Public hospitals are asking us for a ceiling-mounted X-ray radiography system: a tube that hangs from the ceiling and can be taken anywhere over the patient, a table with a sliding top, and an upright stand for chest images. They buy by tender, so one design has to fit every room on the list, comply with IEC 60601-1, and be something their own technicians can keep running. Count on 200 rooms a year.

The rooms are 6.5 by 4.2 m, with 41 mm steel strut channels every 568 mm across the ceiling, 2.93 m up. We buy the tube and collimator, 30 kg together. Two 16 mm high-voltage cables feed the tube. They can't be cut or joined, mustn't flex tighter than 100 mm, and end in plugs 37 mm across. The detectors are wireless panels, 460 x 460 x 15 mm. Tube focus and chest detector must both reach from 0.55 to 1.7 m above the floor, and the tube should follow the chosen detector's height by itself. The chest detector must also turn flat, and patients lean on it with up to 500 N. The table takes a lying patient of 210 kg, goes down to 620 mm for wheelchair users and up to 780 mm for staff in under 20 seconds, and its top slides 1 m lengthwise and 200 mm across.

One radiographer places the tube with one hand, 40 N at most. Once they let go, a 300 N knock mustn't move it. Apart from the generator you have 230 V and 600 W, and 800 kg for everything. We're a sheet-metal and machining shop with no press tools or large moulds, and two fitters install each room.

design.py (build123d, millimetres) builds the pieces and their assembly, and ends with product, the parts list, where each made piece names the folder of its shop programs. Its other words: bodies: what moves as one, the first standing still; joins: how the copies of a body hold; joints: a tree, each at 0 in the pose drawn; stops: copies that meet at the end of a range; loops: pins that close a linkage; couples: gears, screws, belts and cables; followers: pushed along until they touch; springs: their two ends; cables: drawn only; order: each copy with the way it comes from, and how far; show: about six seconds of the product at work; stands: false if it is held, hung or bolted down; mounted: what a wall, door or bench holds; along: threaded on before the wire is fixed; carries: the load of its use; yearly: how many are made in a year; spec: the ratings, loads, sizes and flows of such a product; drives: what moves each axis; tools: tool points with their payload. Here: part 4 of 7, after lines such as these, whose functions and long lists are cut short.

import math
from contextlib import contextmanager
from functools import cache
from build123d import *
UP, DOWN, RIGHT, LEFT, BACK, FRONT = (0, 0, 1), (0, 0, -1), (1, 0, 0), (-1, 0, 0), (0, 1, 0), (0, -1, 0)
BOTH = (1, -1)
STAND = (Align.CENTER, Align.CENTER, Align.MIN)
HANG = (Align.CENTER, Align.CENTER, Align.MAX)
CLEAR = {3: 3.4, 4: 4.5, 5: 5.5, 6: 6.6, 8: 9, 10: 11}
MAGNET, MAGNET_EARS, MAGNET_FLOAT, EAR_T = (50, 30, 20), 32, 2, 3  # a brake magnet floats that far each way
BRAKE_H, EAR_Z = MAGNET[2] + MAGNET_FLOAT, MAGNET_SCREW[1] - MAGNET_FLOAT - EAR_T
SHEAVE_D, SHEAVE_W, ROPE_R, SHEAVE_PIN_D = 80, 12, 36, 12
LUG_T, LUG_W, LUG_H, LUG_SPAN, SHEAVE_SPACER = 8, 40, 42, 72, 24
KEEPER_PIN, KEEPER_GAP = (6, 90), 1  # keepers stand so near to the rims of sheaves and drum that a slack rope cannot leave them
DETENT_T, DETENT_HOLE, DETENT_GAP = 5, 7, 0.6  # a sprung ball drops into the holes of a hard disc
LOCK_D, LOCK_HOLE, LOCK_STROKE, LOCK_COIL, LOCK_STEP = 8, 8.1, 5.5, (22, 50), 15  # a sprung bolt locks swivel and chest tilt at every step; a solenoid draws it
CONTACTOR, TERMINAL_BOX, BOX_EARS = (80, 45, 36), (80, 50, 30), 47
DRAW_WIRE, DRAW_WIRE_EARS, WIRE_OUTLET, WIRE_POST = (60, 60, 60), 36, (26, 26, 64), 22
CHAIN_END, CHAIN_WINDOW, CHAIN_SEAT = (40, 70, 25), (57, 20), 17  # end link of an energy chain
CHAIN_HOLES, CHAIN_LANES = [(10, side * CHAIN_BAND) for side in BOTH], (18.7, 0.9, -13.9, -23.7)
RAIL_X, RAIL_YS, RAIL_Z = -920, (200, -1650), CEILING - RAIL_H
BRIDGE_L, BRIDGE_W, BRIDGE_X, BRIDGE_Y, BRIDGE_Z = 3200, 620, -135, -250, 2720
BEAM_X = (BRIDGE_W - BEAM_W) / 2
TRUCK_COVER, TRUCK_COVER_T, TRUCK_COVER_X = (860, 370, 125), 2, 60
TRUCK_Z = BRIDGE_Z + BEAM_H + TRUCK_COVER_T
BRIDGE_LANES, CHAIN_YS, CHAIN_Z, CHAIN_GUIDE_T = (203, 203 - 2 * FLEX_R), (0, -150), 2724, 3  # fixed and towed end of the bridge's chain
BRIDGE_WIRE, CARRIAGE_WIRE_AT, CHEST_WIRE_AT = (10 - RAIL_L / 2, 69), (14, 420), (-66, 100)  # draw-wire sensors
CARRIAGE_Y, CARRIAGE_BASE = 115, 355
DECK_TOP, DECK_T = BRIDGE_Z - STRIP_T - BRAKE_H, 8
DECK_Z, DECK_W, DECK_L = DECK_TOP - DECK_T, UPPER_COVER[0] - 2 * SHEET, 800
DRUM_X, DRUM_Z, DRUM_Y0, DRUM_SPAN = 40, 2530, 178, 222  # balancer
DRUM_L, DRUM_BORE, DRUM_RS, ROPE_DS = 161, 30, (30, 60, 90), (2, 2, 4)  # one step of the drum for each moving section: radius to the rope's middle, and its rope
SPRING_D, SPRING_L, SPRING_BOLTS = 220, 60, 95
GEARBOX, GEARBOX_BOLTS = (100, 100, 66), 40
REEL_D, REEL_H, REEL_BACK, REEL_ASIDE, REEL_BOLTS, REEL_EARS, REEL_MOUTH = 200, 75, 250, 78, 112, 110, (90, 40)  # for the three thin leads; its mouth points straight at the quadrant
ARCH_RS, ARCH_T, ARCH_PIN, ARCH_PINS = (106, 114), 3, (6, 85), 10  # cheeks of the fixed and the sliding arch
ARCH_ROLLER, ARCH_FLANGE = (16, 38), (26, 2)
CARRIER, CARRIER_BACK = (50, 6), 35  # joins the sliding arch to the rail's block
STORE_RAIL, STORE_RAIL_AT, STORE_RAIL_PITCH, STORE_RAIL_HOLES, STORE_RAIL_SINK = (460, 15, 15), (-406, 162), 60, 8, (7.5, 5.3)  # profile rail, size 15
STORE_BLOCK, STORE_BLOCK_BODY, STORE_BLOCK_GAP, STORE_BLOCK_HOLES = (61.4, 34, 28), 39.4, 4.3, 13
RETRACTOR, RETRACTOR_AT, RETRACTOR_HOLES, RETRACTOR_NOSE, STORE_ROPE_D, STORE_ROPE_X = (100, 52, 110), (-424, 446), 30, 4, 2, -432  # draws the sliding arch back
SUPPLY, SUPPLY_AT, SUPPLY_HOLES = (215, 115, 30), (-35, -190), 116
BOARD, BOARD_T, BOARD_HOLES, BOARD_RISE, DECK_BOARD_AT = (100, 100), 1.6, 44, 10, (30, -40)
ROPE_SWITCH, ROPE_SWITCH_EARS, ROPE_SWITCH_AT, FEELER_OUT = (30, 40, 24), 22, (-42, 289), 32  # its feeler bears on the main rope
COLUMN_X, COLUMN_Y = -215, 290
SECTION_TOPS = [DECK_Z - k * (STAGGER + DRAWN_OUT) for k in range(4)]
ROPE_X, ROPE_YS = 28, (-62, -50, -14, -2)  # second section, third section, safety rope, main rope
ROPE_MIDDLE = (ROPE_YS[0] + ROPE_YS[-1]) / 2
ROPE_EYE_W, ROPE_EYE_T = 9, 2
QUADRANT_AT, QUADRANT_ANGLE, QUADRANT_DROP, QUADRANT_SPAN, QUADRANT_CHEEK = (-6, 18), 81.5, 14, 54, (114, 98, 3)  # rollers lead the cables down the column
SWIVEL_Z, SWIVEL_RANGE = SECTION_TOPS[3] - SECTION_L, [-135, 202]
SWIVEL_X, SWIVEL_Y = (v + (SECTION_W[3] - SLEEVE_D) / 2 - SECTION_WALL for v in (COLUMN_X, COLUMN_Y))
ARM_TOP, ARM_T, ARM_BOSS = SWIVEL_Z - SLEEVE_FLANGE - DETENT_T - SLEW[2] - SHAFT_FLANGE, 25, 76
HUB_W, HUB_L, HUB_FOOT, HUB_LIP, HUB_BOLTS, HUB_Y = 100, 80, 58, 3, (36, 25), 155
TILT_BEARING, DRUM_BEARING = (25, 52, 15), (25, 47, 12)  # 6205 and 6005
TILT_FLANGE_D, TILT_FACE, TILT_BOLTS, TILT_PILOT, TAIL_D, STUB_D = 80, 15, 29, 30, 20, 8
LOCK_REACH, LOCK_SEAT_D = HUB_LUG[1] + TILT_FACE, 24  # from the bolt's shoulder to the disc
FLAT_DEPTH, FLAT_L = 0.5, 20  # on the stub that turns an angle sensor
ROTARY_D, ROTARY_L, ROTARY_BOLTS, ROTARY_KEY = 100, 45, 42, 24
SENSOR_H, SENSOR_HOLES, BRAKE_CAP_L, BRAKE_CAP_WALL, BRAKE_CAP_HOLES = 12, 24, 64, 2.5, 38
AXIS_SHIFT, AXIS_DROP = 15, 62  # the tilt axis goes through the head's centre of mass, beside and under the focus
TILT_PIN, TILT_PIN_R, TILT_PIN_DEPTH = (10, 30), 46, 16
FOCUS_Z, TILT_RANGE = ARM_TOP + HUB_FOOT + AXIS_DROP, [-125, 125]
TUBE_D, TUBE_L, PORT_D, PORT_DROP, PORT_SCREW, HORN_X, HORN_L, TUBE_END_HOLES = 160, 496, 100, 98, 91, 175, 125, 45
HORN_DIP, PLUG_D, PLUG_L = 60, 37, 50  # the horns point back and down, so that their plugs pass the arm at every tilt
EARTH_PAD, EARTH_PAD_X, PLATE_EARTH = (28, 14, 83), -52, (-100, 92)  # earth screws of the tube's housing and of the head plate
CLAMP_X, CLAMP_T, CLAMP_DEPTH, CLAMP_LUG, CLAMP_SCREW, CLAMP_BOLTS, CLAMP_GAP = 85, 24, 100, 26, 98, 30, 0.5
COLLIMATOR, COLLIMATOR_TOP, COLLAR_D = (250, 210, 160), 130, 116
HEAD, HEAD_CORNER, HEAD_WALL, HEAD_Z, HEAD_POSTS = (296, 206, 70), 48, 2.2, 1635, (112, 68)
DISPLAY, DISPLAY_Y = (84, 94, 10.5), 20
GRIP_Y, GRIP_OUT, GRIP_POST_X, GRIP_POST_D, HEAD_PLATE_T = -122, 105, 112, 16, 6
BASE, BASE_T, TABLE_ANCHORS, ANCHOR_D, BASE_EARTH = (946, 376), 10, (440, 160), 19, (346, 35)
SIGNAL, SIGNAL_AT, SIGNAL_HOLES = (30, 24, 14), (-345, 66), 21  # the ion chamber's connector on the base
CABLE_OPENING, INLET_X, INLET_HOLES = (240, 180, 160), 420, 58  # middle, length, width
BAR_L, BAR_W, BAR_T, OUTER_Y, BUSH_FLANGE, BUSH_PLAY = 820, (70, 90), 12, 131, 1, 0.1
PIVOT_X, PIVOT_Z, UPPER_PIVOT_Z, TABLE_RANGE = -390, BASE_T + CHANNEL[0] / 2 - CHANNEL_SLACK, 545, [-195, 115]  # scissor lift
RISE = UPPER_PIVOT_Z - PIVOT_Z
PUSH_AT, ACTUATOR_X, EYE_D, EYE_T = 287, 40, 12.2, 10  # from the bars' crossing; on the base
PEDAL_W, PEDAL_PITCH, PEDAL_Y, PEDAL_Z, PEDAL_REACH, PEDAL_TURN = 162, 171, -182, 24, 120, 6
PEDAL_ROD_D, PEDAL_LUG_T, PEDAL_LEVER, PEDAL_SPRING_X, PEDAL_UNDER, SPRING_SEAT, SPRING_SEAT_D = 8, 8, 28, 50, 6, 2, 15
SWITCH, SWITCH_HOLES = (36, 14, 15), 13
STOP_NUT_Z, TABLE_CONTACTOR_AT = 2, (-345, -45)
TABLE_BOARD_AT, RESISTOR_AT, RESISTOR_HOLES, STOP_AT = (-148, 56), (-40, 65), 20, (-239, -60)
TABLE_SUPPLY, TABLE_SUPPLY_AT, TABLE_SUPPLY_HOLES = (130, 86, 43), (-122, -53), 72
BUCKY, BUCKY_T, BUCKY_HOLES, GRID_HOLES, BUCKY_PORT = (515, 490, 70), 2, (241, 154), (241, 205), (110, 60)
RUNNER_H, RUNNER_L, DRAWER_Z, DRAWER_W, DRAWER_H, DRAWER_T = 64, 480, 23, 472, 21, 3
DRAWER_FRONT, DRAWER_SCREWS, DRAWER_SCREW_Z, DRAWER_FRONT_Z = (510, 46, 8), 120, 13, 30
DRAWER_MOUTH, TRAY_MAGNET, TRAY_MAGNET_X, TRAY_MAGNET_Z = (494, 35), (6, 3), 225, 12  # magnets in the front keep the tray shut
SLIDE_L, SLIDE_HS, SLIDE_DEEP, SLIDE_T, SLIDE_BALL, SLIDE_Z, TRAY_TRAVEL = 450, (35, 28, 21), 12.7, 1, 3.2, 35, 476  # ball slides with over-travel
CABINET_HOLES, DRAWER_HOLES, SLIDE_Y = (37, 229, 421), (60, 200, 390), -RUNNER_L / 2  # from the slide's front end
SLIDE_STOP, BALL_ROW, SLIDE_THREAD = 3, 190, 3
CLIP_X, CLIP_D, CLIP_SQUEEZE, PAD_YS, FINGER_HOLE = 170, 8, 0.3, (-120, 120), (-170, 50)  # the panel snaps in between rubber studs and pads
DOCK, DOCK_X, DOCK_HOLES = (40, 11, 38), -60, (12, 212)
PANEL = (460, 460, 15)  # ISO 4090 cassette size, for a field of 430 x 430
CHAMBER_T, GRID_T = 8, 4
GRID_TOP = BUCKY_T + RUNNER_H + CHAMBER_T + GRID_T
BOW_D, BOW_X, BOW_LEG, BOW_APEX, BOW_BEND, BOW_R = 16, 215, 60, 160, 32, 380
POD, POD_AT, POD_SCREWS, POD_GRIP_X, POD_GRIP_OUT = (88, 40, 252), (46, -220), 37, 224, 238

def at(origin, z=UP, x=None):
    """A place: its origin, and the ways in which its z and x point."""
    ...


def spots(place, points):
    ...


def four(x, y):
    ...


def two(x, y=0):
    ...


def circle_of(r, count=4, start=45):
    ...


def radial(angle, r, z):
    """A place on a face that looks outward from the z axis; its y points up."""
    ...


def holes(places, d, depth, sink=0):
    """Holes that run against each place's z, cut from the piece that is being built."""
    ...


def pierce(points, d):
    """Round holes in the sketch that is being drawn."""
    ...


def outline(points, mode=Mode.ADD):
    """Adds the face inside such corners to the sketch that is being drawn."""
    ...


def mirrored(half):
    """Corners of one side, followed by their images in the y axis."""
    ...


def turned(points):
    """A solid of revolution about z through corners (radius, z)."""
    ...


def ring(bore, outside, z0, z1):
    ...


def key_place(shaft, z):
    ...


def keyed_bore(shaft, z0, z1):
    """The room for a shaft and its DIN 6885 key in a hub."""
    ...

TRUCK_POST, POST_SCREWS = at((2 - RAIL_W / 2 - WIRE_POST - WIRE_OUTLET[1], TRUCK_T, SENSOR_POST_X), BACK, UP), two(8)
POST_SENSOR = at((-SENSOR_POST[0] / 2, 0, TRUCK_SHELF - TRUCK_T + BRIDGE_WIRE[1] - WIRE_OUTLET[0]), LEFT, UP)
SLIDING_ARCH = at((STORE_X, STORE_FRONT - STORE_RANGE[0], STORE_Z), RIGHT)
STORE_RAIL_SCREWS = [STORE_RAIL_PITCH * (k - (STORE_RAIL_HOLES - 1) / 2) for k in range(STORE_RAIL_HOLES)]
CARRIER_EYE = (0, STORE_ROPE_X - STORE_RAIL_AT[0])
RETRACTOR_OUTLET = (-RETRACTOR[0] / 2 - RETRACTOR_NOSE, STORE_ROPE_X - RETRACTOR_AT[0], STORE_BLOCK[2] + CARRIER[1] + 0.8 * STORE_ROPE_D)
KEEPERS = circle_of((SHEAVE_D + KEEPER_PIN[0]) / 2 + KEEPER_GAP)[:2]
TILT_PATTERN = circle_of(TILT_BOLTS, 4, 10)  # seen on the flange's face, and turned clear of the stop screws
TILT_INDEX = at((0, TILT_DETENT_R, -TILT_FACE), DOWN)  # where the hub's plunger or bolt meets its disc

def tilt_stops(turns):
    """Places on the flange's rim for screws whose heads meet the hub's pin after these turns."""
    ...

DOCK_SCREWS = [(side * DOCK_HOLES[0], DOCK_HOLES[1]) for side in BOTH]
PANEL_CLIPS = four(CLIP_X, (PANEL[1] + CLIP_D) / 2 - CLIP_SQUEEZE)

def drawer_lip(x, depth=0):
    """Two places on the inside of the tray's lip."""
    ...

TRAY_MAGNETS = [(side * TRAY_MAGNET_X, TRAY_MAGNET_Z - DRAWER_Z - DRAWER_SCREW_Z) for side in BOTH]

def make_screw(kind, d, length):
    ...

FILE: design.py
def make_lock_solenoid():
    """The disc's face is z = 0."""
    (d, length), nose, bore = LOCK_COIL, PLUNGER_D / 2, LOCK_D / 2 + 0.02
    return turned([(0, -LOCK_REACH - length), (d / 2, -LOCK_REACH - length, 1), (d / 2, -LOCK_REACH), (nose, -LOCK_REACH), (nose, -1 - DETENT_GAP), (nose - 1, -DETENT_GAP), (bore, -DETENT_GAP),
                   (bore, -60 - LOCK_STROKE), (0, -60 - LOCK_STROKE)])


def make_lock_bolt():
    r, tip = LOCK_D / 2, LOCK_STROKE - DETENT_GAP
    return turned([(0, -60), (r, -60), (r, tip - 1), (r - 0.6, tip), (0, tip)])


def make_sheave():
    half, r = SHEAVE_W / 2 - 0.05, SHEAVE_D / 2
    return turned([(SHEAVE_PIN_D / 2, -half), (9, -half), (9, -5), (r, -5), (r, -3.5), (ROPE_R - 2, -2), (ROPE_R - 2, 2), (r, 3.5), (r, 5), (9, 5), (9, half), (SHEAVE_PIN_D / 2, half)])


def make_rope_end(d, length):
    """A threaded stud that is swaged onto a wire rope."""
    return turned([(0, -length), (d / 2, -length), (d / 2, 0), (0.75 * d, 0), (0.75 * d, 3 * d), (0, 3 * d)])


def make_glide_screw():
    """Its plastic tip is set against the floor of the column's groove, and takes the carriage's side play."""
    return make_screw("Set", 8, 25)


def make_rope_eye(d):
    """A flat eye that is swaged onto a wire rope, which leaves along x."""
    with BuildPart() as part:
        with BuildSketch():
            with Locations((1.5, 0)):
                SlotCenterToCenter(3, ROPE_EYE_W)
            pierce([(0, 0)], CLEAR[5])
        extrude(amount=ROPE_EYE_T)
        with Locations(at((5, 0, 0.8 * d), RIGHT)):
            Cylinder(0.75 * d, 6 * d - 5, align=STAND)
    return part.part


def unit_hub(shaft, outside, length, gap=0):
    """The turning part of a brake, spring pack or gearbox, or with a gap its room in the case. Linings, springs and gears are not drawn"""
    r, a, b = outside / 2 + gap, 0.3 * length - gap, 0.6 * length + gap
    with BuildPart() as part:
        add(turned([(0, 0 if gap else 4), (r, 0 if gap else 4), (r, a), (r + 8, a), (r + 8, b), (r, b), (r, length - (0 if gap else 1)), (0, length - (0 if gap else 1))]))
        if not gap:
            add(keyed_bore(shaft, 0, length), mode=Mode.SUBTRACT)
    return part.part


def make_brake_body():
    with BuildPart() as part:
        Cylinder(ROTARY_D / 2, ROTARY_L, align=STAND)
        add(unit_hub(TAIL_D, 32, ROTARY_L, 0.1), mode=Mode.SUBTRACT)
        holes([at((0, 0, 0), DOWN)], 42, 4)
        top = Pos(0, 0, ROTARY_L)
        holes(spots(top, circle_of(ROTARY_BOLTS)), CLEAR[5], ROTARY_L)
        holes(spots(top, two(SENSOR_HOLES)), 3, 8)
        holes(spots(top, two(0, BRAKE_CAP_HOLES)), 4, 8)
    return part.part


def make_brake_hub():
    return unit_hub(TAIL_D, 32, ROTARY_L)


def make_sensor_case():
    with BuildPart() as part:
        with BuildSketch():
            SlotCenterToCenter(2 * SENSOR_HOLES, 10)
            pierce(two(SENSOR_HOLES), CLEAR[3])
        extrude(amount=3)
        Cylinder(19, SENSOR_H, align=STAND)
        holes([Pos(0, 0, SENSOR_H)], 14.2, SENSOR_H)
        add(ring(14, 20.2, 3.9, SENSOR_H - 3.9), mode=Mode.SUBTRACT)
    return part.part


def make_sensor_rotor():
    with BuildPart() as part:
        add(ring(STUB_D + 0.1, 14, 1, SENSOR_H - 1))
        add(ring(12, 20, 4, SENSOR_H - 4))
        with Locations((0, STUB_D / 2 - FLAT_DEPTH + 0.05, 1)):
            Box(6, 1, SENSOR_H - 2, align=(Align.CENTER, Align.MIN, Align.MIN))  # the flat in its bore
    return part.part


def make_spring_case():
    with BuildPart() as part:
        Cylinder(SPRING_D / 2, SPRING_L, align=STAND)
        fillet(part.edges().group_by(Axis.Z)[0], 6)
        add(unit_hub(DRUM_BORE, 50, SPRING_L, 0.1), mode=Mode.SUBTRACT)
        holes(spots(Pos(0, 0, SPRING_L), circle_of(SPRING_BOLTS)), 8, 16)
    return part.part


def make_spring_arbor():
    return unit_hub(DRUM_BORE, 50, SPRING_L)


def make_gear_motor():
    with BuildPart() as part:
        with BuildSketch():
            RectangleRounded(*GEARBOX[:2], 10)
        extrude(amount=GEARBOX[2])
        with Locations(at((-GEARBOX[0] / 2, 0, GEARBOX[2] / 2), LEFT)):
            Cylinder(31, 140, align=STAND)
        add(unit_hub(TAIL_D, 40, GEARBOX[2], 0.1), mode=Mode.SUBTRACT)
        holes(spots(Pos(0, 0, GEARBOX[2]), four(GEARBOX_BOLTS, GEARBOX_BOLTS)), CLEAR[6], GEARBOX[2])
    return part.part


def make_gear_motor_output():
    return unit_hub(TAIL_D, 40, GEARBOX[2])


def make_cable_reel():
    with BuildPart() as part:
        Cylinder(REEL_D / 2, REEL_H, align=STAND)
        with Locations((-REEL_ASIDE, REEL_MOUTH[0] / 2, REEL_H)):
            Box(QUADRANT_SPAN + 2, *REEL_MOUTH, align=HANG)  # mouth
        with BuildSketch():
            with PolarLocations(REEL_BOLTS - 6, 3, REEL_EARS):
                SlotOverall(36, 22)
            pierce(circle_of(REEL_BOLTS, 3, REEL_EARS), CLEAR[6])
        extrude(amount=4)
    return part.part


def make_arch_roller():
    """Its two ball bearings and their sleeve are one solid with it"""
    bore, r, rim, half = ARCH_PIN[0] / 2 + 0.15, ARCH_ROLLER[0] / 2, ARCH_FLANGE[0] / 2, ARCH_ROLLER[1] / 2
    end = [(r, half - ARCH_FLANGE[1]), (rim, half - ARCH_FLANGE[1]), (rim, half), (bore, half)]
    return turned([(x, -z) for x, z in reversed(end)] + end)


def rail_profile(length, play=0):
    """The bar of a profile rail along x, or with play its room in the block."""
    half = STORE_RAIL[1] / 2 + play
    with BuildPart() as part:
        with BuildSketch(Plane.YZ):
            outline(mirrored([(half, 0), (half, 6.8), (half - 2, 8.7), (half - 2, 10.2), (half, 12), (half, STORE_RAIL[2] + play)]))
        extrude(amount=length / 2, both=True)
    return part.part


def make_store_rail():
    tops = [Pos(x, 0, STORE_RAIL[2]) for x in STORE_RAIL_SCREWS]
    with BuildPart() as part:
        add(rail_profile(STORE_RAIL[0]))
        holes(tops, CLEAR[4], STORE_RAIL[2])
        holes(tops, *STORE_RAIL_SINK)
    return part.part


STORE_BLOCK_THREADS = spots(Pos(0, 0, STORE_BLOCK[2]), four(STORE_BLOCK_HOLES, STORE_BLOCK_HOLES))


def make_store_block():
    length, width, height = STORE_BLOCK
    with BuildPart() as part:
        with Locations((0, 0, STORE_BLOCK_GAP)):
            Box(STORE_BLOCK_BODY, width, height - STORE_BLOCK_GAP, align=STAND)
            Box(length, width - 1, height - STORE_BLOCK_GAP - 1, align=STAND)  # end caps
        add(rail_profile(length, 0.15), mode=Mode.SUBTRACT)
        holes(STORE_BLOCK_THREADS, 4, 5)
    return part.part


def make_store_retractor():
    """A spiral spring and a conical drum in a case, which stands on its flat side."""
    length, width, height = RETRACTOR
    with BuildPart() as part:
        with BuildSketch(Plane.XZ):
            outline(mirrored([(length / 2, 0), (length / 2, height, length / 2 - 2)]))
        extrude(amount=width / 2, both=True)
        with Locations(at(RETRACTOR_OUTLET, RIGHT)):
            Cylinder(5, RETRACTOR_NOSE, align=STAND)  # rope guide
        holes(spots(at((0, 0, 0), DOWN), two(RETRACTOR_HOLES)), 6, 12)
    return part.part


def flanged_box(size, ears):
    with BuildPart() as part:
        Box(*size, align=STAND)
        with BuildSketch():
            RectangleRounded(2 * ears + 14, 30, 4)
            pierce(two(ears), CLEAR[4])
        extrude(amount=3)
    return part.part


def make_power_supply():
    return flanged_box(SUPPLY, SUPPLY_HOLES)


def make_mains_inlet():
    return flanged_box((100, 56, 38), INLET_HOLES)


def make_signal_connector():
    return flanged_box(SIGNAL, SIGNAL_HOLES)


def make_ceiling_outlet():
    return flanged_box((120, 56, 28), 68)


def make_draw_wire_sensor():
    """The wire leaves over a small pulley that swivels on one corner."""
    with BuildPart() as part:
        add(flanged_box(DRAW_WIRE, DRAW_WIRE_EARS))
        with Locations(WIRE_OUTLET):
            Cylinder(3.5, 2 * (WIRE_OUTLET[2] - DRAW_WIRE[2]))
    return part.part


def make_wire_post():
    with BuildPart() as part:
        with BuildSketch():
            RegularPolygon(3.5, 6, major_radius=False)
        extrude(amount=WIRE_POST)
        Cylinder(2, 6, align=HANG)
    return part.part


def make_chain_end():
    """The cables run along x, under a clamp bar that opens to lay them in."""
    length, width, height = CHAIN_END
    with BuildPart() as part:
        Box(*CHAIN_END, align=STAND)
        with Locations((0, 0, height / 2)):
            Box(length, *CHAIN_WINDOW, mode=Mode.SUBTRACT)
        with Locations((0, 0, CHAIN_SEAT)):
            Box(length, width, height, align=(Align.MIN, Align.CENTER, Align.MIN), mode=Mode.SUBTRACT)
        holes(spots(Pos(0, 0, CHAIN_SEAT), CHAIN_HOLES), CLEAR[3], CHAIN_SEAT)
    return part.part


def make_tube_housing():
    """Lead-lined and oil-filled, along x about the focus, with the port below and two cable horns, each drawn with the plug that its cable ends in."""
    r, half = TUBE_D / 2, TUBE_L / 2
    with BuildPart() as part:
        add(turned([(0, -half), (r, -half, 45), (r, half, 12), (0, half)]), rotation=(0, 90, 0))
        Cylinder(PORT_D / 2, PORT_DROP, align=HANG)
        with Locations((EARTH_PAD_X, 0)):
            Box(*EARTH_PAD, align=STAND)
        with Locations(*HORNS):
            Cylinder(26, HORN_L, align=STAND)
            with Locations((0, 0, HORN_L)):
                Cone(PLUG_D / 2, 11, PLUG_L, align=STAND)
        add(turned([(0, -170), (34, -170), (34, -155), (r - 8, -155), (r - 8, 155), (26, 155), (26, 170), (0, 170)]), rotation=(0, 90, 0), mode=Mode.SUBTRACT)
        holes([Pos()], PORT_BORE, PORT_DROP)
        holes(TUBE_EARTHS, 5, 8)
        holes([radial(angle, PORT_D / 2, -PORT_SCREW) for angle in PORT_ANGLES], 6, 12)
        holes(spots(at((half, 0, 0), RIGHT), two(TUBE_END_HOLES)), 5, 12)
    return part.part


PORT_ANGLES, PORT_BORE, HORNS = (45, 135, 225, 315), 50, spots(Rot(-90 - HORN_DIP, 0, 0), two(HORN_X))
TUBE_EARTHS = [at((EARTH_PAD_X + 7 * side, 0, EARTH_PAD[2]), UP, (0, side, 0)) for side in BOTH]


def make_tube_window():
    """A cup that keeps the oil in and lets the beam out."""
    r = PORT_BORE / 2
    return turned([(0, -62), (18, -62), (r, -82), (r, -PORT_DROP), (r - 2, -PORT_DROP), (r - 2, -82), (17, -63.5), (0, -63.5)])


def make_tube_envelope():
    """The glass of the insert, along z with the anode toward +z."""
    outside = [(34, -170), (34, -85, 10), (58, -65, 15), (58, 35, 15), (26, 65, 10), (26, 170)]
    inside = [(23, 167), (23, 63.5, 12), (55, 33.5, 12), (55, -63.5, 12), (31, -83.5, 12), (31, -167)]
    return turned([(8, -170), *outside, (8, 170), (8, 167), *inside, (8, -167)])


def make_tube_anode():
    return turned([(0, -3), (28, -3), (45, 2), (45, 8), (6, 10), (6, 60), (20, 66), (20, 155), (8, 155), (8, 170), (0, 170)])


def make_tube_cathode():
    with BuildPart() as part:
        add(turned([(0, -170), (8, -170), (8, -150), (22, -150), (22, -55), (46, -55), (46, -50), (0, -50)]))
        with Locations((0, -36, -50)):
            Cylinder(9, 32, align=STAND)  # focusing cup
    return part.part


def make_tube_stator():
    return turned([(28, 75), (52, 75, 8), (52, 92), (TUBE_D / 2 - 8, 92), (TUBE_D / 2 - 8, 122), (52, 122), (52, 140, 8), (28, 140)])


def make_collimator_collar():
    """About the focus, like the tube."""
    r = COLLAR_D / 2
    with BuildPart() as part:
        add(turned([(PORT_D / 2, -84), (r, -84), (r, -COLLIMATOR_TOP + 0.1), (45, -COLLIMATOR_TOP + 0.1), (45, -136), (50, -136), (50, -142), (25, -142), (25, -PORT_DROP), (PORT_D / 2, -PORT_DROP)]))
        holes([radial(angle, r, -PORT_SCREW) for angle in PORT_ANGLES], CLEAR[6], 10)
    return part.part


def make_collimator():
    width, depth, height = COLLIMATOR
    bottom = -COLLIMATOR_TOP - height
    with BuildPart() as part:
        with BuildSketch(Plane.XY.offset(bottom)):
            RectangleRounded(width, depth, 24)
        extrude(amount=height)
        fillet(part.edges().group_by(Axis.Z)[-1] + part.edges().group_by(Axis.Z)[0], 10)
        add(turned([(0, -COLLIMATOR_TOP), (45.1, -COLLIMATOR_TOP), (45.1, -136), (50.1, -136), (50.1, -142.1), (0, -142.1)]), mode=Mode.SUBTRACT)
        with Locations((0, 0, bottom)):
            Box(150, 150, 4, align=STAND, mode=Mode.SUBTRACT)  # window
            with Locations(*two(88)):
                Box(14, 180, 18, align=HANG)  # filter rails
            with Locations((0, 0, -8)):
                Box(172, 180, 4, align=HANG, mode=Mode.SUBTRACT)
        with Locations(at((0, -depth / 2, bottom), FRONT)):
            with Locations((-70, 60), (70, 60)):
                Cone(20, 17, 18, align=STAND)  # shutter knobs
            with Locations((0, 55)):
                Cylinder(8, 4, align=STAND)  # lamp button
            with Locations((0, 115)):
                Box(130, 30, 2, align=HANG, mode=Mode.SUBTRACT)  # field display
    return part.part


def make_display():
    with BuildPart() as part:
        with BuildSketch():
            RectangleRounded(*DISPLAY[:2], 4)
        extrude(amount=DISPLAY[2])
    return part.part


def make_release_key():
    with BuildPart() as part:
        Box(12, 12, 4, align=STAND)
        Cylinder(5.75, 13, align=STAND)
    return part.part


def make_keypad():
    with BuildPart() as part:
        with BuildSketch():
            RectangleRounded(120, 50, 6)
        extrude(amount=1)
        with GridLocations(36, 0, 3, 1):
            Cylinder(11, 2, align=STAND)
    return part.part


def push_point(lift=0):
    """Where the actuator's rod is pinned, with the table so much higher than drawn."""
    share = 0.5 - PUSH_AT / BAR_L
    return Vector(PIVOT_X + share * math.sqrt(BAR_L**2 - (RISE + lift) ** 2), 0, PIVOT_Z + (1 - share) * (RISE + lift))


def actuator_length(lift=0):
    return (push_point(lift) - Vector(ACTUATOR_X, 0, PIVOT_Z)).length


def fork():
    """The slot and the pin hole of an actuator's eye at the origin."""
    Box(50, EYE_T + 0.4, 48, mode=Mode.SUBTRACT)
    holes([at((0, 20, 0), BACK)], EYE_D, 40)


def make_actuator():
    """Along z from its rear pin, with the motor beside it."""
    with BuildPart() as part:
        with Locations((0, 0, -14)):
            Box(28, 30, 54, align=STAND)
        with BuildSketch(Plane.XY.offset(40)):
            with Locations((0, 28)):
                SlotCenterToCenter(56, 60, rotation=90)
        extrude(amount=50)
        with Locations((0, 0, 90)):
            Cylinder(22, 280, align=STAND)
            with Locations((0, 56)):
                Cylinder(28, 125, align=STAND)
        holes([Pos(0, 0, 370)], 30.2, 300)
        with Locations((0, 0, 12)):
            Box(50, EYE_T + 0.4, 52, mode=Mode.SUBTRACT)
        fork()
    return part.part


def make_actuator_rod():
    with BuildPart() as part:
        add(turned([(0, -330), (15, -330), (15, 13), (13, 15), (0, 15)]))
        fork()
    return part.part


def make_pedal_switch():
    with BuildPart() as part:
        Box(*SWITCH, align=STAND)
        holes(spots(Pos(0, 0, SWITCH[2]), two(SWITCH_HOLES)), CLEAR[3], SWITCH[2])
        holes([Pos(0, 0, SWITCH[2])], 5.1, 12)
    return part.part


def make_switch_plunger():
    top = PEDAL_Z + PEDAL_UNDER - BASE_T
    return turned([(0, 7), (2.5, 7), (2.5, top, 2), (0, top)])


def make_table_supply():
    return flanged_box(TABLE_SUPPLY, TABLE_SUPPLY_HOLES)


def make_resistor():
    with BuildPart() as part:
        Box(50, 29, 2.5, align=STAND)
        Box(50, 15, 16, align=STAND)
        holes(spots(Pos(0, 0, 2.5), two(RESISTOR_HOLES, 11)), CLEAR[3], 2.5)
    return part.part


def make_stop_button():
    return turned([(0, -13), (11, -13), (11, 0), (14.75, 0), (14.75, 11, 1.2), (9.15, 11), (9.15, 5), (0, 5)])


def make_stop_button_head():
    return turned([(0, 10.2), (9, 10.2), (9, 20), (20, 20, 1.5), (20, 39, 9.5), (0, 39)])


def make_stop_button_nut():
    return ring(22, 29, -STOP_NUT_Z - 6, -STOP_NUT_Z)


def make_stop_button_contacts():
    with BuildPart() as part:
        with BuildSketch(Plane.XY.offset(-13)):
            RectangleRounded(29.5, 29.5, 2)
        extrude(amount=-6)
        with Locations((5, 0, -19), (-5, 0, -19)):
            Box(9.7, 38, 28, align=HANG)
    return part.part


def make_tray_magnet():
    with BuildPart() as part:
        Cylinder(TRAY_MAGNET[0] / 2, TRAY_MAGNET[1], align=STAND)
    return part.part


def make_flat_panel():
    with BuildPart() as part:
        with BuildSketch():
            RectangleRounded(*PANEL[:2], 8)
        extrude(amount=PANEL[2])
    return part.part


def make_panel_clip():
    """A rubber stud whose coned head snaps over the panel's edge."""
    r, top = CLIP_D / 2, PANEL[2]
    return turned([(0, -4), (2, -4), (2, 0), (r, 0), (r, top), (r + 1.5, top + 1), (r + 1.5, top + 2), (r - 1.5, top + 5), (0, top + 5)])


def make_panel_pad():
    return turned([(0, -3), (4.2, -3), (5, 0), (0, 0)])


def make_charging_dock():
    """Its sprung contacts meet those in the panel's edge when the tray is shut."""
    with BuildPart() as part:
        with Locations((0, PANEL[1] / 2)):
            Box(*DOCK, align=(Align.CENTER, Align.MIN, Align.MIN))
            Box(DOCK[0], 24, 6, align=(Align.CENTER, Align.MAX, Align.MIN))
        holes(spots(Pos(0, 0, 6), DOCK_SCREWS), CLEAR[3], 6)
    return part.part


def slide_rail(k, web, lip, length):
    """A channel of a ball slide, from its front end at x = 0 toward -x; k = 0 is the outermost, with its back on z = 0."""
    with BuildPart() as part:
        with BuildSketch(Plane.YZ):
            half, inner = SLIDE_HS[k] / 2, web + math.copysign(SLIDE_T, lip - web)
            outline(mirrored([(half, web, SLIDE_T), (half, lip), (half - SLIDE_T, lip), (half - SLIDE_T, inner)]))
        extrude(amount=-length)
    return part.part


def ball_rows(k, x, inward=0):
    """The two rows of balls between rail k and the next."""
    return Locations(*[at((x, side * ((SLIDE_HS[k] + SLIDE_HS[k + 1] - 2 * SLIDE_T) / 4 - inward), 7.6), RIGHT) for side in BOTH])

def make_slide_cabinet_rail():
    with BuildPart() as part:
        add(slide_rail(0, 0, SLIDE_DEEP - 1.8, SLIDE_L))
        with ball_rows(0, -SLIDE_L / 2):
            Cylinder(SLIDE_BALL / 2 + 0.05, SLIDE_L, mode=Mode.SUBTRACT)
        with ball_rows(0, -SLIDE_STOP / 2, -0.6):
            Box(SLIDE_BALL, SLIDE_BALL + 1, SLIDE_STOP)  # out-stop
        holes([Pos(-x, 0, SLIDE_T) for x in CABINET_HOLES], CLEAR[4], SLIDE_T)
    return part.part


SLIDE_WINDOWS = [Pos(-x, 0, SLIDE_DEEP) for x in CABINET_HOLES]  # let the screws through
SLIDE_THREADS = [Pos(-x, 0, SLIDE_DEEP) for x in DRAWER_HOLES]


def make_slide_middle_rail():
    """The rows of balls are drawn as bars on it, and the release catch not at all"""
    with BuildPart() as part:
        add(slide_rail(1, 3.4, SLIDE_DEEP - 1.4, SLIDE_L - 3))
        holes(SLIDE_WINDOWS, 10, SLIDE_DEEP)
        for k, x in enumerate((-SLIDE_STOP - (TRAY_TRAVEL + BALL_ROW) / 2, 3 + SLIDE_STOP - SLIDE_L + (TRAY_TRAVEL + BALL_ROW) / 2)):
            with ball_rows(k, x):
                Cylinder(SLIDE_BALL / 2, BALL_ROW)
    return part.part


def make_slide_drawer_rail():
    with BuildPart() as part:
        add(slide_rail(2, SLIDE_DEEP, 5.2, SLIDE_L - 3))
        with ball_rows(1, -SLIDE_L / 2):
            Cylinder(SLIDE_BALL / 2 + 0.05, SLIDE_L, mode=Mode.SUBTRACT)
        with ball_rows(1, 3 + SLIDE_STOP / 2 - SLIDE_L, 0.6):
            Box(SLIDE_BALL, SLIDE_BALL + 1, SLIDE_STOP)  # out-stop
        with Locations(*SLIDE_THREADS):
            Cylinder(3, SLIDE_THREAD, align=HANG)
        holes(SLIDE_THREADS, 4, SLIDE_THREAD)
        holes(SLIDE_WINDOWS, 10, SLIDE_T)
    return part.part


def make_screen(t):
    """The ion chamber or the grid, in its frame."""
    with BuildPart() as part:
        with BuildSketch():
            RectangleRounded(2 * GRID_HOLES[0] + 18, 470, 4)
            pierce(four(*GRID_HOLES), CLEAR[5])
        extrude(amount=t)
    return part.part


SMALL_CLIP_T = 1  # ring thickness
SMALL_CLIP_LUG = 3.3  # height of the lugs, across the ring
SMALL_CLIP_B = 1.8  # ring's width opposite the gap
SMALL_CLIP_HOLE = 1.7  # plier holes
SMALL_CLIP_WIDE = 3.4  # width of a lug, along the ring
SMALL_CLIP_GROOVE = 11.5  # groove diameter
SMALL_CLIP_GAP = 3.3  # gap between the lugs, fitted


def make_small_clip_ring():
    inner = SMALL_CLIP_GROOVE / 2  # it sits on the groove's floor
    across = SMALL_CLIP_GAP / 2 + SMALL_CLIP_WIDE / 2  # from the middle to a plier hole
    with BuildPart() as ring:
        with BuildSketch() as flat:
            with Locations((0, 0.2 * SMALL_CLIP_B)):
                Circle(inner + 0.8 * SMALL_CLIP_B)  # off centre: the ring thins towards its lugs
            with Locations((-across, -0.6 * inner), (across, -0.6 * inner)):
                Rectangle(SMALL_CLIP_WIDE, inner + SMALL_CLIP_LUG, align=(Align.CENTER, Align.MAX))
            Circle(inner + SMALL_CLIP_LUG, mode=Mode.INTERSECT)
            Circle(inner, mode=Mode.SUBTRACT)
            Rectangle(SMALL_CLIP_GAP, inner + 2 * SMALL_CLIP_LUG, align=(Align.CENTER, Align.MAX), mode=Mode.SUBTRACT)
            fillet(flat.vertices(), 0.15 * SMALL_CLIP_B)
            down = math.sqrt((inner + SMALL_CLIP_LUG - SMALL_CLIP_HOLE) ** 2 - across**2)
            with Locations((-across, -down), (across, -down)):
                Circle(SMALL_CLIP_HOLE / 2, mode=Mode.SUBTRACT)  # for the pliers
        extrude(amount=SMALL_CLIP_T)
    return ring.part


LARGE_CLIP_T = 1.2  # ring thickness
LARGE_CLIP_LUG = 4.4  # height of the lugs, across the ring
LARGE_CLIP_B = 3  # ring's width opposite the gap
LARGE_CLIP_HOLE = 2  # plier holes
LARGE_CLIP_WIDE = 4  # width of a lug, along the ring
LARGE_CLIP_GROOVE = 23.9  # groove diameter
LARGE_CLIP_GAP = 4.2  # gap between the lugs, fitted


def make_large_clip_ring():
    inner = LARGE_CLIP_GROOVE / 2  # it sits on the groove's floor
    across = LARGE_CLIP_GAP / 2 + LARGE_CLIP_WIDE / 2  # from the middle to a plier hole
    with BuildPart() as ring:
        with BuildSketch() as flat:
            with Locations((0, 0.2 * LARGE_CLIP_B)):
                Circle(inner + 0.8 * LARGE_CLIP_B)  # off centre: the ring thins towards its lugs
            with Locations((-across, -0.6 * inner), (across, -0.6 * inner)):
                Rectangle(LARGE_CLIP_WIDE, inner + LARGE_CLIP_LUG, align=(Align.CENTER, Align.MAX))
            Circle(inner + LARGE_CLIP_LUG, mode=Mode.INTERSECT)
            Circle(inner, mode=Mode.SUBTRACT)
            Rectangle(LARGE_CLIP_GAP, inner + 2 * LARGE_CLIP_LUG, align=(Align.CENTER, Align.MAX), mode=Mode.SUBTRACT)
            fillet(flat.vertices(), 0.15 * LARGE_CLIP_B)
            down = math.sqrt((inner + LARGE_CLIP_LUG - LARGE_CLIP_HOLE) ** 2 - across**2)
            with Locations((-across, -down), (across, -down)):
                Circle(LARGE_CLIP_HOLE / 2, mode=Mode.SUBTRACT)  # for the pliers
        extrude(amount=LARGE_CLIP_T)
    return ring.part


PLUNGER_D = 16  # thread, M
PLUNGER_L = 33  # body length, without the nose
PLUNGER_NOSE = 10  # ball diameter
PLUNGER_S = 3.5  # stroke; the nose stands out as far
PLUNGER_HEX = 8  # hexagon socket across flats
PLUNGER_DEEP = 6.4  # depth of the socket


def make_plunger_body():
    r = PLUNGER_NOSE / 2
    lip = 0.12 * r
    mouth = math.sqrt(r * r - max(0, r - PLUNGER_S - lip) ** 2) + 0.02
    with BuildPart() as body:
        with Locations((0, 0, -PLUNGER_L / 2)):
            Cylinder(PLUNGER_D / 2, PLUNGER_L)
        chamfer(body.edges().filter_by(GeomType.CIRCLE), 0.08 * PLUNGER_D)
        with Locations((0, 0, -lip / 2)):
            Cylinder(mouth, lip, mode=Mode.SUBTRACT)  # rolled in, keeps the ball
        with Locations((0, 0, -lip - 0.3 * PLUNGER_L)):
            Cylinder(r + 0.05, 0.6 * PLUNGER_L, mode=Mode.SUBTRACT)  # room for the spring
        with BuildSketch(Plane.XY.offset(-PLUNGER_L)):
            RegularPolygon(PLUNGER_HEX / 2, 6, major_radius=False)
        extrude(amount=PLUNGER_DEEP, mode=Mode.SUBTRACT)
    return body.part


def make_plunger_ball():
    with BuildPart() as ball:
        with Locations((0, 0, PLUNGER_S - PLUNGER_NOSE / 2)):
            Sphere(PLUNGER_NOSE / 2)
    return ball.part


GAS_L = 285  # length extended, between the balls' middles
GAS_STROKE = 100  # stroke
GAS_ROD = 8  # rod diameter
GAS_TUBE = 18  # tube diameter
GAS_BODY = 142  # tube length
GAS_BALL = 10  # ball diameter
GAS_RISE = 11  # ball's middle above the bracket
GAS_HEAD = 16  # socket's outer diameter
GAS_SHANK = 10  # socket's shank diameter
GAS_END = 20  # ball's middle to the shank's end
GAS_TH = 6  # stud's thread
GAS_TL = 12.5  # length of the stud's thread
GAS_HEX = 8  # across the stud's flats


def ball_socket(x, way):
    with BuildPart() as socket:  # a ball socket at x, its shank pointing along way
        with Locations((x, 0, GAS_RISE - 0.3 * GAS_BALL)):
            Cylinder(GAS_HEAD / 2, GAS_BALL, align=(Align.CENTER, Align.CENTER, Align.MIN))
        fillet(socket.faces().sort_by(Axis.Z)[-1].edges(), 0.15 * GAS_BALL)
        with Locations(Location((x + way * 0.4 * GAS_HEAD, 0, GAS_RISE), (0, 90 * way, 0))):
            Cylinder(GAS_SHANK / 2, GAS_END - 0.4 * GAS_HEAD, align=(Align.CENTER, Align.CENTER, Align.MIN))
        with Locations((x, 0, GAS_RISE)):
            Sphere(GAS_BALL / 2 + 0.1, mode=Mode.SUBTRACT)
    return socket.part


def make_gas_spring_stud():
    up, down = (Align.CENTER, Align.CENTER, Align.MIN), (Align.CENTER, Align.CENTER, Align.MAX)
    with BuildPart() as stud:
        with BuildSketch():
            RegularPolygon(GAS_HEX / 2, 6, major_radius=False)
        extrude(amount=0.35 * GAS_RISE)
        Cylinder(0.27 * GAS_BALL, GAS_RISE, align=up)
        Cylinder(GAS_TH / 2, GAS_TL, align=down)
        with Locations((0, 0, GAS_RISE)):
            Sphere(GAS_BALL / 2)
    return stud.part


def make_gas_spring_tube():
    with BuildPart() as tube:
        with Locations(Location((GAS_END, 0, GAS_RISE), (0, 90, 0))):
            Cylinder(GAS_TUBE / 2, GAS_BODY, align=(Align.CENTER, Align.CENTER, Align.MIN))
        fillet(tube.faces().sort_by(Axis.X)[0].edges(), 0.2 * GAS_TUBE)
        fillet(tube.faces().sort_by(Axis.X)[-1].edges(), 0.1 * GAS_TUBE)
        with Locations(Location((GAS_END + GAS_BODY - 0.6 * GAS_TUBE, 0, GAS_RISE), (0, 90, 0))):
            Torus(GAS_TUBE / 2 + 0.6, 1.2, mode=Mode.SUBTRACT)  # the groove rolled in to hold the rod's guide
        with Locations(Location((GAS_END + GAS_BODY, 0, GAS_RISE), (0, 90, 0))):
            Cylinder(GAS_ROD / 2 + 0.1, GAS_BODY - 6, align=(Align.CENTER, Align.CENTER, Align.MAX), mode=Mode.SUBTRACT)
        add(ball_socket(0, 1))
    return tube.part


def make_gas_spring_rod():
    with BuildPart() as rod:
        with Locations(Location((GAS_L - GAS_END, 0, GAS_RISE), (0, 90, 0))):
            Cylinder(GAS_ROD / 2, GAS_L - 2 * GAS_END - 8 - GAS_STROKE, align=(Align.CENTER, Align.CENTER, Align.MAX))  # its inner end stops short of the tube's end when pushed in
        add(ball_socket(GAS_L, -1))
    return rod.part


RIVET_D = 5  # thread
RIVET_BODY = 6.9  # body diameter
RIVET_HEAD = 10  # head diameter
RIVET_HT = 1  # head thickness
RIVET_L = 15  # whole length before setting
RIVET_TL = 5.5  # threaded length, at the far end
RIVET_NECK = 5.6  # bore of the thin-walled neck


def make_rivet_nut():
    with BuildPart() as nut:
        Cylinder(RIVET_HEAD / 2, RIVET_HT, align=(Align.CENTER, Align.CENTER, Align.MIN))
        Cylinder(RIVET_BODY / 2, RIVET_L - RIVET_HT, align=(Align.CENTER, Align.CENTER, Align.MAX))
        chamfer(nut.faces().sort_by(Axis.Z)[0].edges(), 0.4)
        with Locations((0, 0, (RIVET_HT - RIVET_L) / 2 - 0.3)):
            with PolarLocations(RIVET_BODY / 2, 24):  # straight knurl
                Box(0.3, 0.06 * RIVET_BODY, RIVET_L - RIVET_HT - 0.6, mode=Mode.SUBTRACT)
        Cylinder(RIVET_D / 2, 3 * RIVET_L, mode=Mode.SUBTRACT)
        with Locations((0, 0, RIVET_HT - RIVET_L + RIVET_TL)):  # the neck that folds
            Cylinder(RIVET_NECK / 2, RIVET_L, align=(Align.CENTER, Align.CENTER, Align.MIN), mode=Mode.SUBTRACT)
    return nut.part


EARTH_HOLE = 5.3  # hole in the palm
EARTH_B = 8.5  # palm width
EARTH_T = 1.7  # palm thickness
EARTH_L = 20  # length overall
EARTH_TUBE = 4.8  # tube diameter
EARTH_INNER = 3.1  # tube bore
EARTH_BARREL = 7  # tube length for the crimp


def make_earth_lug():
    end = EARTH_L - EARTH_B / 2
    with BuildPart() as lug:
        with BuildSketch():
            Circle(EARTH_B / 2)
            with Locations((EARTH_B / 4, 0)):
                Rectangle(EARTH_B / 2 + 0.2, EARTH_B)
            Circle(EARTH_HOLE / 2, mode=Mode.SUBTRACT)
        extrude(amount=EARTH_T)
        with BuildSketch(Plane.YZ.offset(EARTH_B / 2)):  # the flat palm opens into the tube
            with Locations((0, EARTH_T / 2)):
                RectangleRounded(EARTH_B, EARTH_T, 0.2 * EARTH_T)
        with BuildSketch(Plane.YZ.offset(end - EARTH_BARREL)):
            with Locations((0, EARTH_TUBE / 2)):
                RectangleRounded(EARTH_TUBE, EARTH_TUBE, EARTH_TUBE / 2 - 0.02)  # as good as round
        loft()
        with BuildSketch(Plane.YZ.offset(end - EARTH_BARREL)):
            with Locations((0, EARTH_TUBE / 2)):
                Circle(EARTH_TUBE / 2)
        extrude(amount=EARTH_BARREL)
        with BuildSketch(Plane.YZ.offset(end)):
            with Locations((0, EARTH_TUBE / 2)):
                Circle(EARTH_INNER / 2)
        extrude(amount=-EARTH_BARREL, mode=Mode.SUBTRACT)
        with Locations((end - EARTH_BARREL + 1.3, 0, EARTH_TUBE)):
            Cylinder(0.8, EARTH_TUBE, mode=Mode.SUBTRACT)  # to see that the wire is home
    return lug.part


# ================================================================ where each copy goes, in the order of assembly
PLACES, BODIES, ORDER, JOINS, STOPS = {}, {"room": []}, [], [], []
SLIDES, FOLLOWERS, SPRINGS, AFTER = [], [], [], {}
BENCH, BODY = [ORDER], ["room"]


def on(body):
    """What follows moves with this body."""
    BODY[0] = body


def place(name, places):
    known = PLACES.setdefault(name, [])
    places = places if isinstance(places, list) else [places]
    names = [f"{name}-{len(known) + k + 1}" for k in range(len(places))]
    known += places
    BODIES.setdefault(BODY[0], []).extend(names)
    return names


def way_of(frame, way=UP):
    return [round(v, 4) + 0.0 for v in (frame * Pos(*way)).position - frame.position]


def point(frame, *local):
    return [round(v, 3) for v in (frame * Pos(*local)).position]


def step(names, way, travel, first=None):
    """first: a move that comes before that one, given outward like it."""
    BENCH[-1].append({"put": names, **({"path": [[v * travel for v in way], list(first)]} if first else {"from": list(way), "travel": travel})})
    return names


def put(name, places, travel=30, way=UP, first=None):
    """Copies that go on, each from that way in its own coordinates."""
    places = places if isinstance(places, list) else [places]
    names, by_way = place(name, places), {}
    for copy, frame in zip(names, places):
        by_way.setdefault(tuple(way_of(frame, way)), []).append(copy)
    for direction, some in by_way.items():
        step(some, direction, travel, first)
    return names


def screws(kind, d, length, places):
    return put(f"{kind} screw M{d}x{length}", places, length + 2)


def join(how, these, those):
    JOINS.extend([a, those[k * len(those) // len(these)], how] for k, a in enumerate(these))
    return these


def join_each(how, these, those):
    JOINS.extend([a, b, how] for a in these for b in those)
    return these


def stops(joint, ends, *pairs):
    STOPS.extend({"joint": joint, "at": end, "between": list(pair)} for end, pair in zip(ends, pairs))


@contextmanager
def group(name, way, travel, first=None):
    """Built on the bench, then fitted as one."""
    BENCH.append([])
    yield
    steps = BENCH.pop()
    BENCH[-1].append({"group": name, "steps": steps})
    step(["@" + name], way, travel, first)


def seat_spring(name, seats, length, fixed, moving):
    SPRINGS.extend({"copy": copy, "from": [fixed, point(seat, 0, 0, 0)], "to": [moving, point(seat, 0, 0, length)]} for copy, seat in zip(put(name, seats), seats))


def fit_brake(name, seat, plate, track):
    """A floating magnet on the copy plate, which clings to the copy track."""
    carrier, pins, ends = BODY[0], spots(seat, two(MAGNET_EARS)), (-MAGNET_FLOAT, MAGNET_FLOAT)
    seat_spring("Magnet spring", pins, EAR_Z, carrier, name)
    on(name)
    magnet = put("Brake magnet", seat)[0]
    on(carrier)
    stops(name, ends, (magnet, plate), (magnet, put("Magnet screw", pins, 22)[0]))
    SLIDES.append((name, carrier, name, point(seat, 0, 0, EAR_Z), way_of(seat), ends))
    FOLLOWERS.append({"joint": name, "between": [magnet, track], "toward": 1})
    return [magnet, track]


def fit_detent(name, hole, disc):
    """hole: the mouth of the hole in which the ball sits, with z into the disc."""
    carrier, rise = BODY[0], math.sqrt(PLUNGER_NOSE**2 - DETENT_HOLE**2) / 2
    plunger = place("Detent plunger", hole * Pos(0, 0, -DETENT_GAP))
    on(name + " ball")
    ball = place("Detent ball", hole * Pos(0, 0, PLUNGER_NOSE / 2 - PLUNGER_S - rise))
    on(carrier)
    step(plunger + ball, way_of(hole, DOWN), 60)
    SLIDES.append((name, carrier, name + " ball", point(hole, 0, 0, 0), way_of(hole, DOWN), (0, 1.5)))
    FOLLOWERS.append({"joint": name, "between": [ball[0], disc], "toward": -1})


def fit_unit(name, case, plunger, seat, comes, slides, stroke):
    """A bought unit with a sprung plunger; it comes from one way, and the plunger slides along the other."""
    carrier = BODY[0]
    on(name)
    moving = place(plunger, seat)
    on(carrier)
    HOLDS[name] = step(place(case, seat) + moving, way_of(seat, comes), 100)
    SLIDES.append((name, carrier, name, point(seat, *(12 * v for v in comes)), way_of(seat, slides), (0, stroke)))


def fit_lock(joint, hole):
    """hole: the mouth of the hole in which the bolt sits, with z into the disc. The key that frees the joint's brake draws it."""
    fit_unit(joint + " lock", "Lock solenoid", "Lock bolt", hole, DOWN, DOWN, LOCK_STROKE)
    AFTER[joint] = {joint + " lock": LOCK_STROKE}


def fit_box(name, seat, ears=BOX_EARS, travel=30):
    put(name, seat, travel)
    screws("Cap", 4, 10, spots(seat * Pos(0, 0, 3), two(ears)))


def fit_chain_end(seat):
    put("Chain end", seat)
    screws("Button", 3, 20, spots(seat * Pos(0, 0, CHAIN_SEAT), CHAIN_HOLES))


def fit_stop(name, seat, t, travel=60, first=None):
    """A stop button in a panel of thickness t; nut and contacts come from behind."""
    carrier = BODY[0]
    on(name + " head")
    head = place("Stop button head", seat)
    on(carrier)
    HOLDS[name] = step(place("Stop button", seat) + head, way_of(seat), 60)
    put("Stop button nut", seat * Pos(0, 0, STOP_NUT_Z - t), travel, DOWN, first)
    put("Stop button contacts", seat, travel, DOWN, first)
    SLIDES.append((name, carrier, name + " head", point(seat, 0, 0, 11), way_of(seat, DOWN), (0, 5)))


def fit_board(seat):
    put("Standoff M3x10", spots(seat, four(BOARD_HOLES, BOARD_HOLES)), 10)
    put("Drive board", seat * Pos(0, 0, BOARD_RISE))
    screws("Cap", 3, 8, spots(seat * Pos(0, 0, BOARD_RISE + BOARD_T), four(BOARD_HOLES, BOARD_HOLES)))


def fit_resistor(seat):
    put("Power resistor", seat)
    screws("Cap", 3, 8, spots(seat * Pos(0, 0, 2.5), two(RESISTOR_HOLES, 11)))


def fit_earth(seat):
    """On a screw of its own, where the coat is masked off."""
    put("Earth lug", seat)
    screws("Cap", 5, 8, seat * Pos(0, 0, EARTH_T))


def weld_lugs(axle, plate):
    return join("weld", put("Sheave lug", [axle * Pos(0, 0, side * (LUG_SPAN + LUG_T) / 2) for side in BOTH], 30, BACK), plate)


def fit_axle(axle, lugs, row):
    for name, z in row:
        put(name, axle * Pos(0, 0, z), 90, BACK)
    put("Sheave pin", axle, 100)
    put("Circlip 12", [axle * Rot(0, turn, 0) * Pos(0, 0, LUG_SPAN / 2 + LUG_T + 0.35) for turn in (0, 180)], 10)
    join_each("press", put("Keeper pin", spots(axle * Pos(0, 0, -KEEPER_PIN[1] / 2), KEEPERS), 100), lugs)


def fit_bearing(name, seat, housing, shaft, travel, way=UP):
    """housing and shaft: a body and the copy in it, if any, that the ring is pressed to."""
    rings = []
    for which, (body, holder) in (("outer", housing), ("inner", shaft)):
        on(body)
        rings += join_each("press", place(f"Bearing {name} {which} ring", seat), holder)
    step(rings, way_of(seat, way), travel)


def fit_shaft_brake(seat, fixed, turning):
    """Key, power-off brake and angle sensor on a shaft's tail."""
    on(turning)
    put("Key 6x6x25", seat * key_place(TAIL_D, ROTARY_KEY), 10)
    hub, rotor = place("Brake hub", seat), place("Angle sensor rotor", seat * Pos(0, 0, ROTARY_L))
    on(fixed)
    brake = step(place("Brake body", seat) + hub, way_of(seat), 70)
    screws("Cap", 5, 55, spots(seat * Pos(0, 0, ROTARY_L), circle_of(ROTARY_BOLTS)))
    step(place("Angle sensor case", seat * Pos(0, 0, ROTARY_L)) + rotor, way_of(seat), 20)
    screws("Cap", 3, 8, spots(seat * Pos(0, 0, ROTARY_L + 3), two(SENSOR_HOLES)))
    return brake


def fit_tilt(name, ends, turns, hub, fixed, turning, carrier, bolt, locked=False):
    """The tilt joint of the tube and of the chest detector; carrier() fits what is bolted to the shaft's flange."""
    on(turning)
    shaft = put("Tilt shaft", hub)
    dogs = screws("Cap", 6, 10, [hub * p for p in tilt_stops(turns)])
    screws("Button", 8, bolt, spots(hub * at((0, 0, -TILT_FACE - carrier()), DOWN), TILT_PATTERN))
    with group(turning + " hub", way_of(hub), 150):
        on(fixed)
        housing = put("Tilt hub", hub)
        pin = join("press", put("Tilt stop pin", hub * at((0, -TILT_PIN_R, TILT_PIN_DEPTH), DOWN)), housing)
        fit_bearing(6205, hub * Pos(0, 0, HUB_LIP), (fixed, []), (turning, shaft), 90)
        on(fixed)
        put("Bearing spacer", hub * Pos(0, 0, HUB_LIP + TILT_BEARING[2]), 80)
        fit_bearing(6205, hub * Pos(0, 0, HUB_L - TILT_BEARING[2]), (fixed, []), (turning, shaft), 30)
    put("Circlip 25", hub * Pos(0, 0, HUB_L + 0.05), 60)
    HOLDS[name] = fit_shaft_brake(hub * Pos(0, 0, HUB_L), fixed, turning)
    if locked:
        fit_lock(name, hub * TILT_INDEX)
    put("Brake cap", hub * Pos(0, 0, HUB_L), 70)
    screws("Button", 4, 25, spots(hub * Pos(0, 0, HUB_L + BRAKE_CAP_L), two(0, BRAKE_CAP_HOLES)))
    stops(name, ends, *[[dog] + pin for dog in dogs])


def fit_housing(housing):
    case = put("Detector housing", housing)[0]
    put("Grommet 20", spots(housing, [BUCKY_PORT, POD_AT]), 10)
    put("Charging dock", housing * Pos(DOCK_X, 0, BUCKY_T), 80)
    screws("Cap", 3, 8, spots(housing * Pos(DOCK_X, 0, BUCKY_T + 6), DOCK_SCREWS))
    return case


def slide_seat(housing, side):
    return housing * at((side * (DRAWER_W / 2 + SLIDE_DEEP), SLIDE_Y, SLIDE_Z), (-side, 0, 0), FRONT)


def fit_runners(housing, tray_body):
    """The two runners, each with its ball slide. The tray runs half of its way on the middle rails, and draws them along for the other half."""
    body = BODY[0]
    for k, side in enumerate(BOTH, 1):
        seat, middle, rails = slide_seat(housing, side), f"{tray_body} slide {k}", []
        with group(f"{tray_body} runner {k}", way_of(housing), 80):
            put("Tray runner", housing * at((side * BUCKY_HOLES[0], 0, BUCKY_T), (0, -side, 0), (side, 0, 0)))
            for rail, carrier in (("drawer", tray_body), ("middle", middle), ("cabinet", body)):
                on(carrier)
                rails += place(f"Slide {rail} rail", seat)
            step(rails, way_of(seat), 30)
            put("Button screw M4x6", [seat * Pos(-x, 0, SLIDE_T) for x in CABINET_HOLES], 20)
        SLIDES.append((middle, body, middle, point(seat, -SLIDE_L / 2, 0, SLIDE_DEEP / 2), way_of(housing, FRONT), (0, TRAY_TRAVEL / 2)))
        stops(middle, [TRAY_TRAVEL / 2], rails[1:])
    SLIDES.append((tray_body, middle, tray_body, *SLIDES[-1][3:]))
    stops(tray_body, [TRAY_TRAVEL / 2], rails[:2])
    AFTER[f"{tray_body} slide 1"] = {tray_body: TRAY_TRAVEL / 2}


def fit_receptor(housing, tray_body, handle, grid):
    """The tray with its flat panel, then ion chamber and grid. For a view without grid the wireless panel is taken out of its tray."""
    body, tray = BODY[0], housing * Pos(0, 0, DRAWER_Z)
    with group(tray_body, way_of(housing, FRONT), 520):
        on(tray_body)
        sheet = put("Detector tray", tray)
        with group(tray_body + " front", way_of(housing, FRONT), 30):
            seat = tray * at((0, -BUCKY[1] / 2, DRAWER_SCREW_Z), FRONT)
            front = put("Tray front", seat)
            join("glue", put("Tray magnet", spots(seat, TRAY_MAGNETS), 10, DOWN), front)
        screws("Button", 4, 10, [tray * p for p in drawer_lip(DRAWER_SCREWS)])
        put(handle, tray * Pos(0, -BUCKY[1] / 2 - DRAWER_FRONT[2], DRAWER_SCREW_Z), 30, FRONT)
        screws("Button", 6, 20, [tray * p for p in drawer_lip(BOW_X)])
        join("glue", put("Panel pad", [tray * at((side * (DRAWER_W / 2 - DRAWER_T), y, DRAWER_SCREW_Z), (side, 0, 0)) for side in BOTH for y in PAD_YS], 10, DOWN), sheet)
        clips = put("Panel clip", spots(tray * Pos(0, 0, DRAWER_T), PANEL_CLIPS), 10)
    screws("Button", 4, 6, [slide_seat(housing, side) * p * Pos(0, 0, DRAWER_T) for side in BOTH for p in SLIDE_THREADS])
    join_each("snap", put("Flat panel", tray * Pos(0, 0, DRAWER_T)), clips)
    on(body)
    put("Ion chamber", housing * Pos(0, 0, BUCKY_T + RUNNER_H))
    put(grid, housing * Pos(0, 0, GRID_TOP - GRID_T))


# ---------------------------------------------------------------- suspension
RAILS = [at((RAIL_X, y, RAIL_Z), (side, 0, 0), (0, side, 0)) for y, side in zip(RAIL_YS, BOTH)]
BEAMS = [at((BRIDGE_X + side * BEAM_X, BRIDGE_Y, BRIDGE_Z), (0, side, 0), (-side, 0, 0)) for side in BOTH]
DECK, DECK_BOARD = Pos(BRIDGE_X, CARRIAGE_Y, DECK_TOP), at((*DECK_BOARD_AT, DECK_Z), DOWN, LEFT)
DRUM = at((DRUM_X, DRUM_Y0, DRUM_Z), BACK, LEFT)
SECTIONS = [Pos(COLUMN_X, COLUMN_Y, z) for z in SECTION_TOPS]
SWIVEL, ARM, FOCUS = Pos(SWIVEL_X, SWIVEL_Y, SWIVEL_Z), Pos(SWIVEL_X, SWIVEL_Y, ARM_TOP), Pos(0, 0, FOCUS_Z)
TUBE_HUB = at((AXIS_SHIFT, HUB_Y, FOCUS_Z - AXIS_DROP), BACK, LEFT)
HEAD_PLATE = at((0, -CLAMP_DEPTH - HEAD_PLATE_T, HEAD_Z), FRONT)
PLATE_LUG = HEAD_PLATE * at((*PLATE_EARTH, -HEAD_PLATE_T), DOWN)
ROPE_AXLE = at((COLUMN_X + ROPE_X + ROPE_R, COLUMN_Y + ROPE_MIDDLE, DECK_TOP + LUG_H), BACK, LEFT)
ROPE_SWITCH_SEAT, COMB = at((*ROPE_SWITCH_AT, DECK_Z), DOWN, FRONT), at((DRUM_X, DRUM_Y0, DRUM_Z), RIGHT)
SECTION_BODIES, SECTION_NAMES = ("carriage", "second section", "third section", "inner section"), ("Outer section", "Second section", "Third section", "Inner section")
CHAIN_GUIDES = [Pos(BRIDGE_X + x, y, CHAIN_Z) for x, y in zip(BRIDGE_LANES, CHAIN_YS)]
TRUCK_COVERS = [Pos(BRIDGE_X + TRUCK_COVER_X, y, TRUCK_Z - TRUCK_COVER_T) for y in RAIL_YS]
TRUCKS = [at((BRIDGE_X, y, TRUCK_Z), (side, 0, 0), (0, side, 0)) for y, side in zip(RAIL_YS, BOTH)]
BRIDGE_SENSOR, CARRIAGE_SENSOR = TRUCKS[0] * TRUCK_POST * POST_SENSOR, at((*CARRIAGE_WIRE_AT, DECK_TOP), UP, BACK)
STORE_RAIL_SEAT, RETRACTOR_SEAT = (at((*spot, DECK_Z), DOWN, BACK) for spot in (STORE_RAIL_AT, RETRACTOR_AT))
STORE_BLOCK_SEAT = at((STORE_RAIL_AT[0], SLIDING_ARCH.position.Y + CARRIER_BACK, DECK_Z), DOWN, BACK)
STORE_EYE = STORE_BLOCK_SEAT * Pos(*CARRIER_EYE, STORE_BLOCK[2] + CARRIER[1])
STAGES, HOLDS = ("telescope", "telescope stage 2", "telescope stage 3"), {}
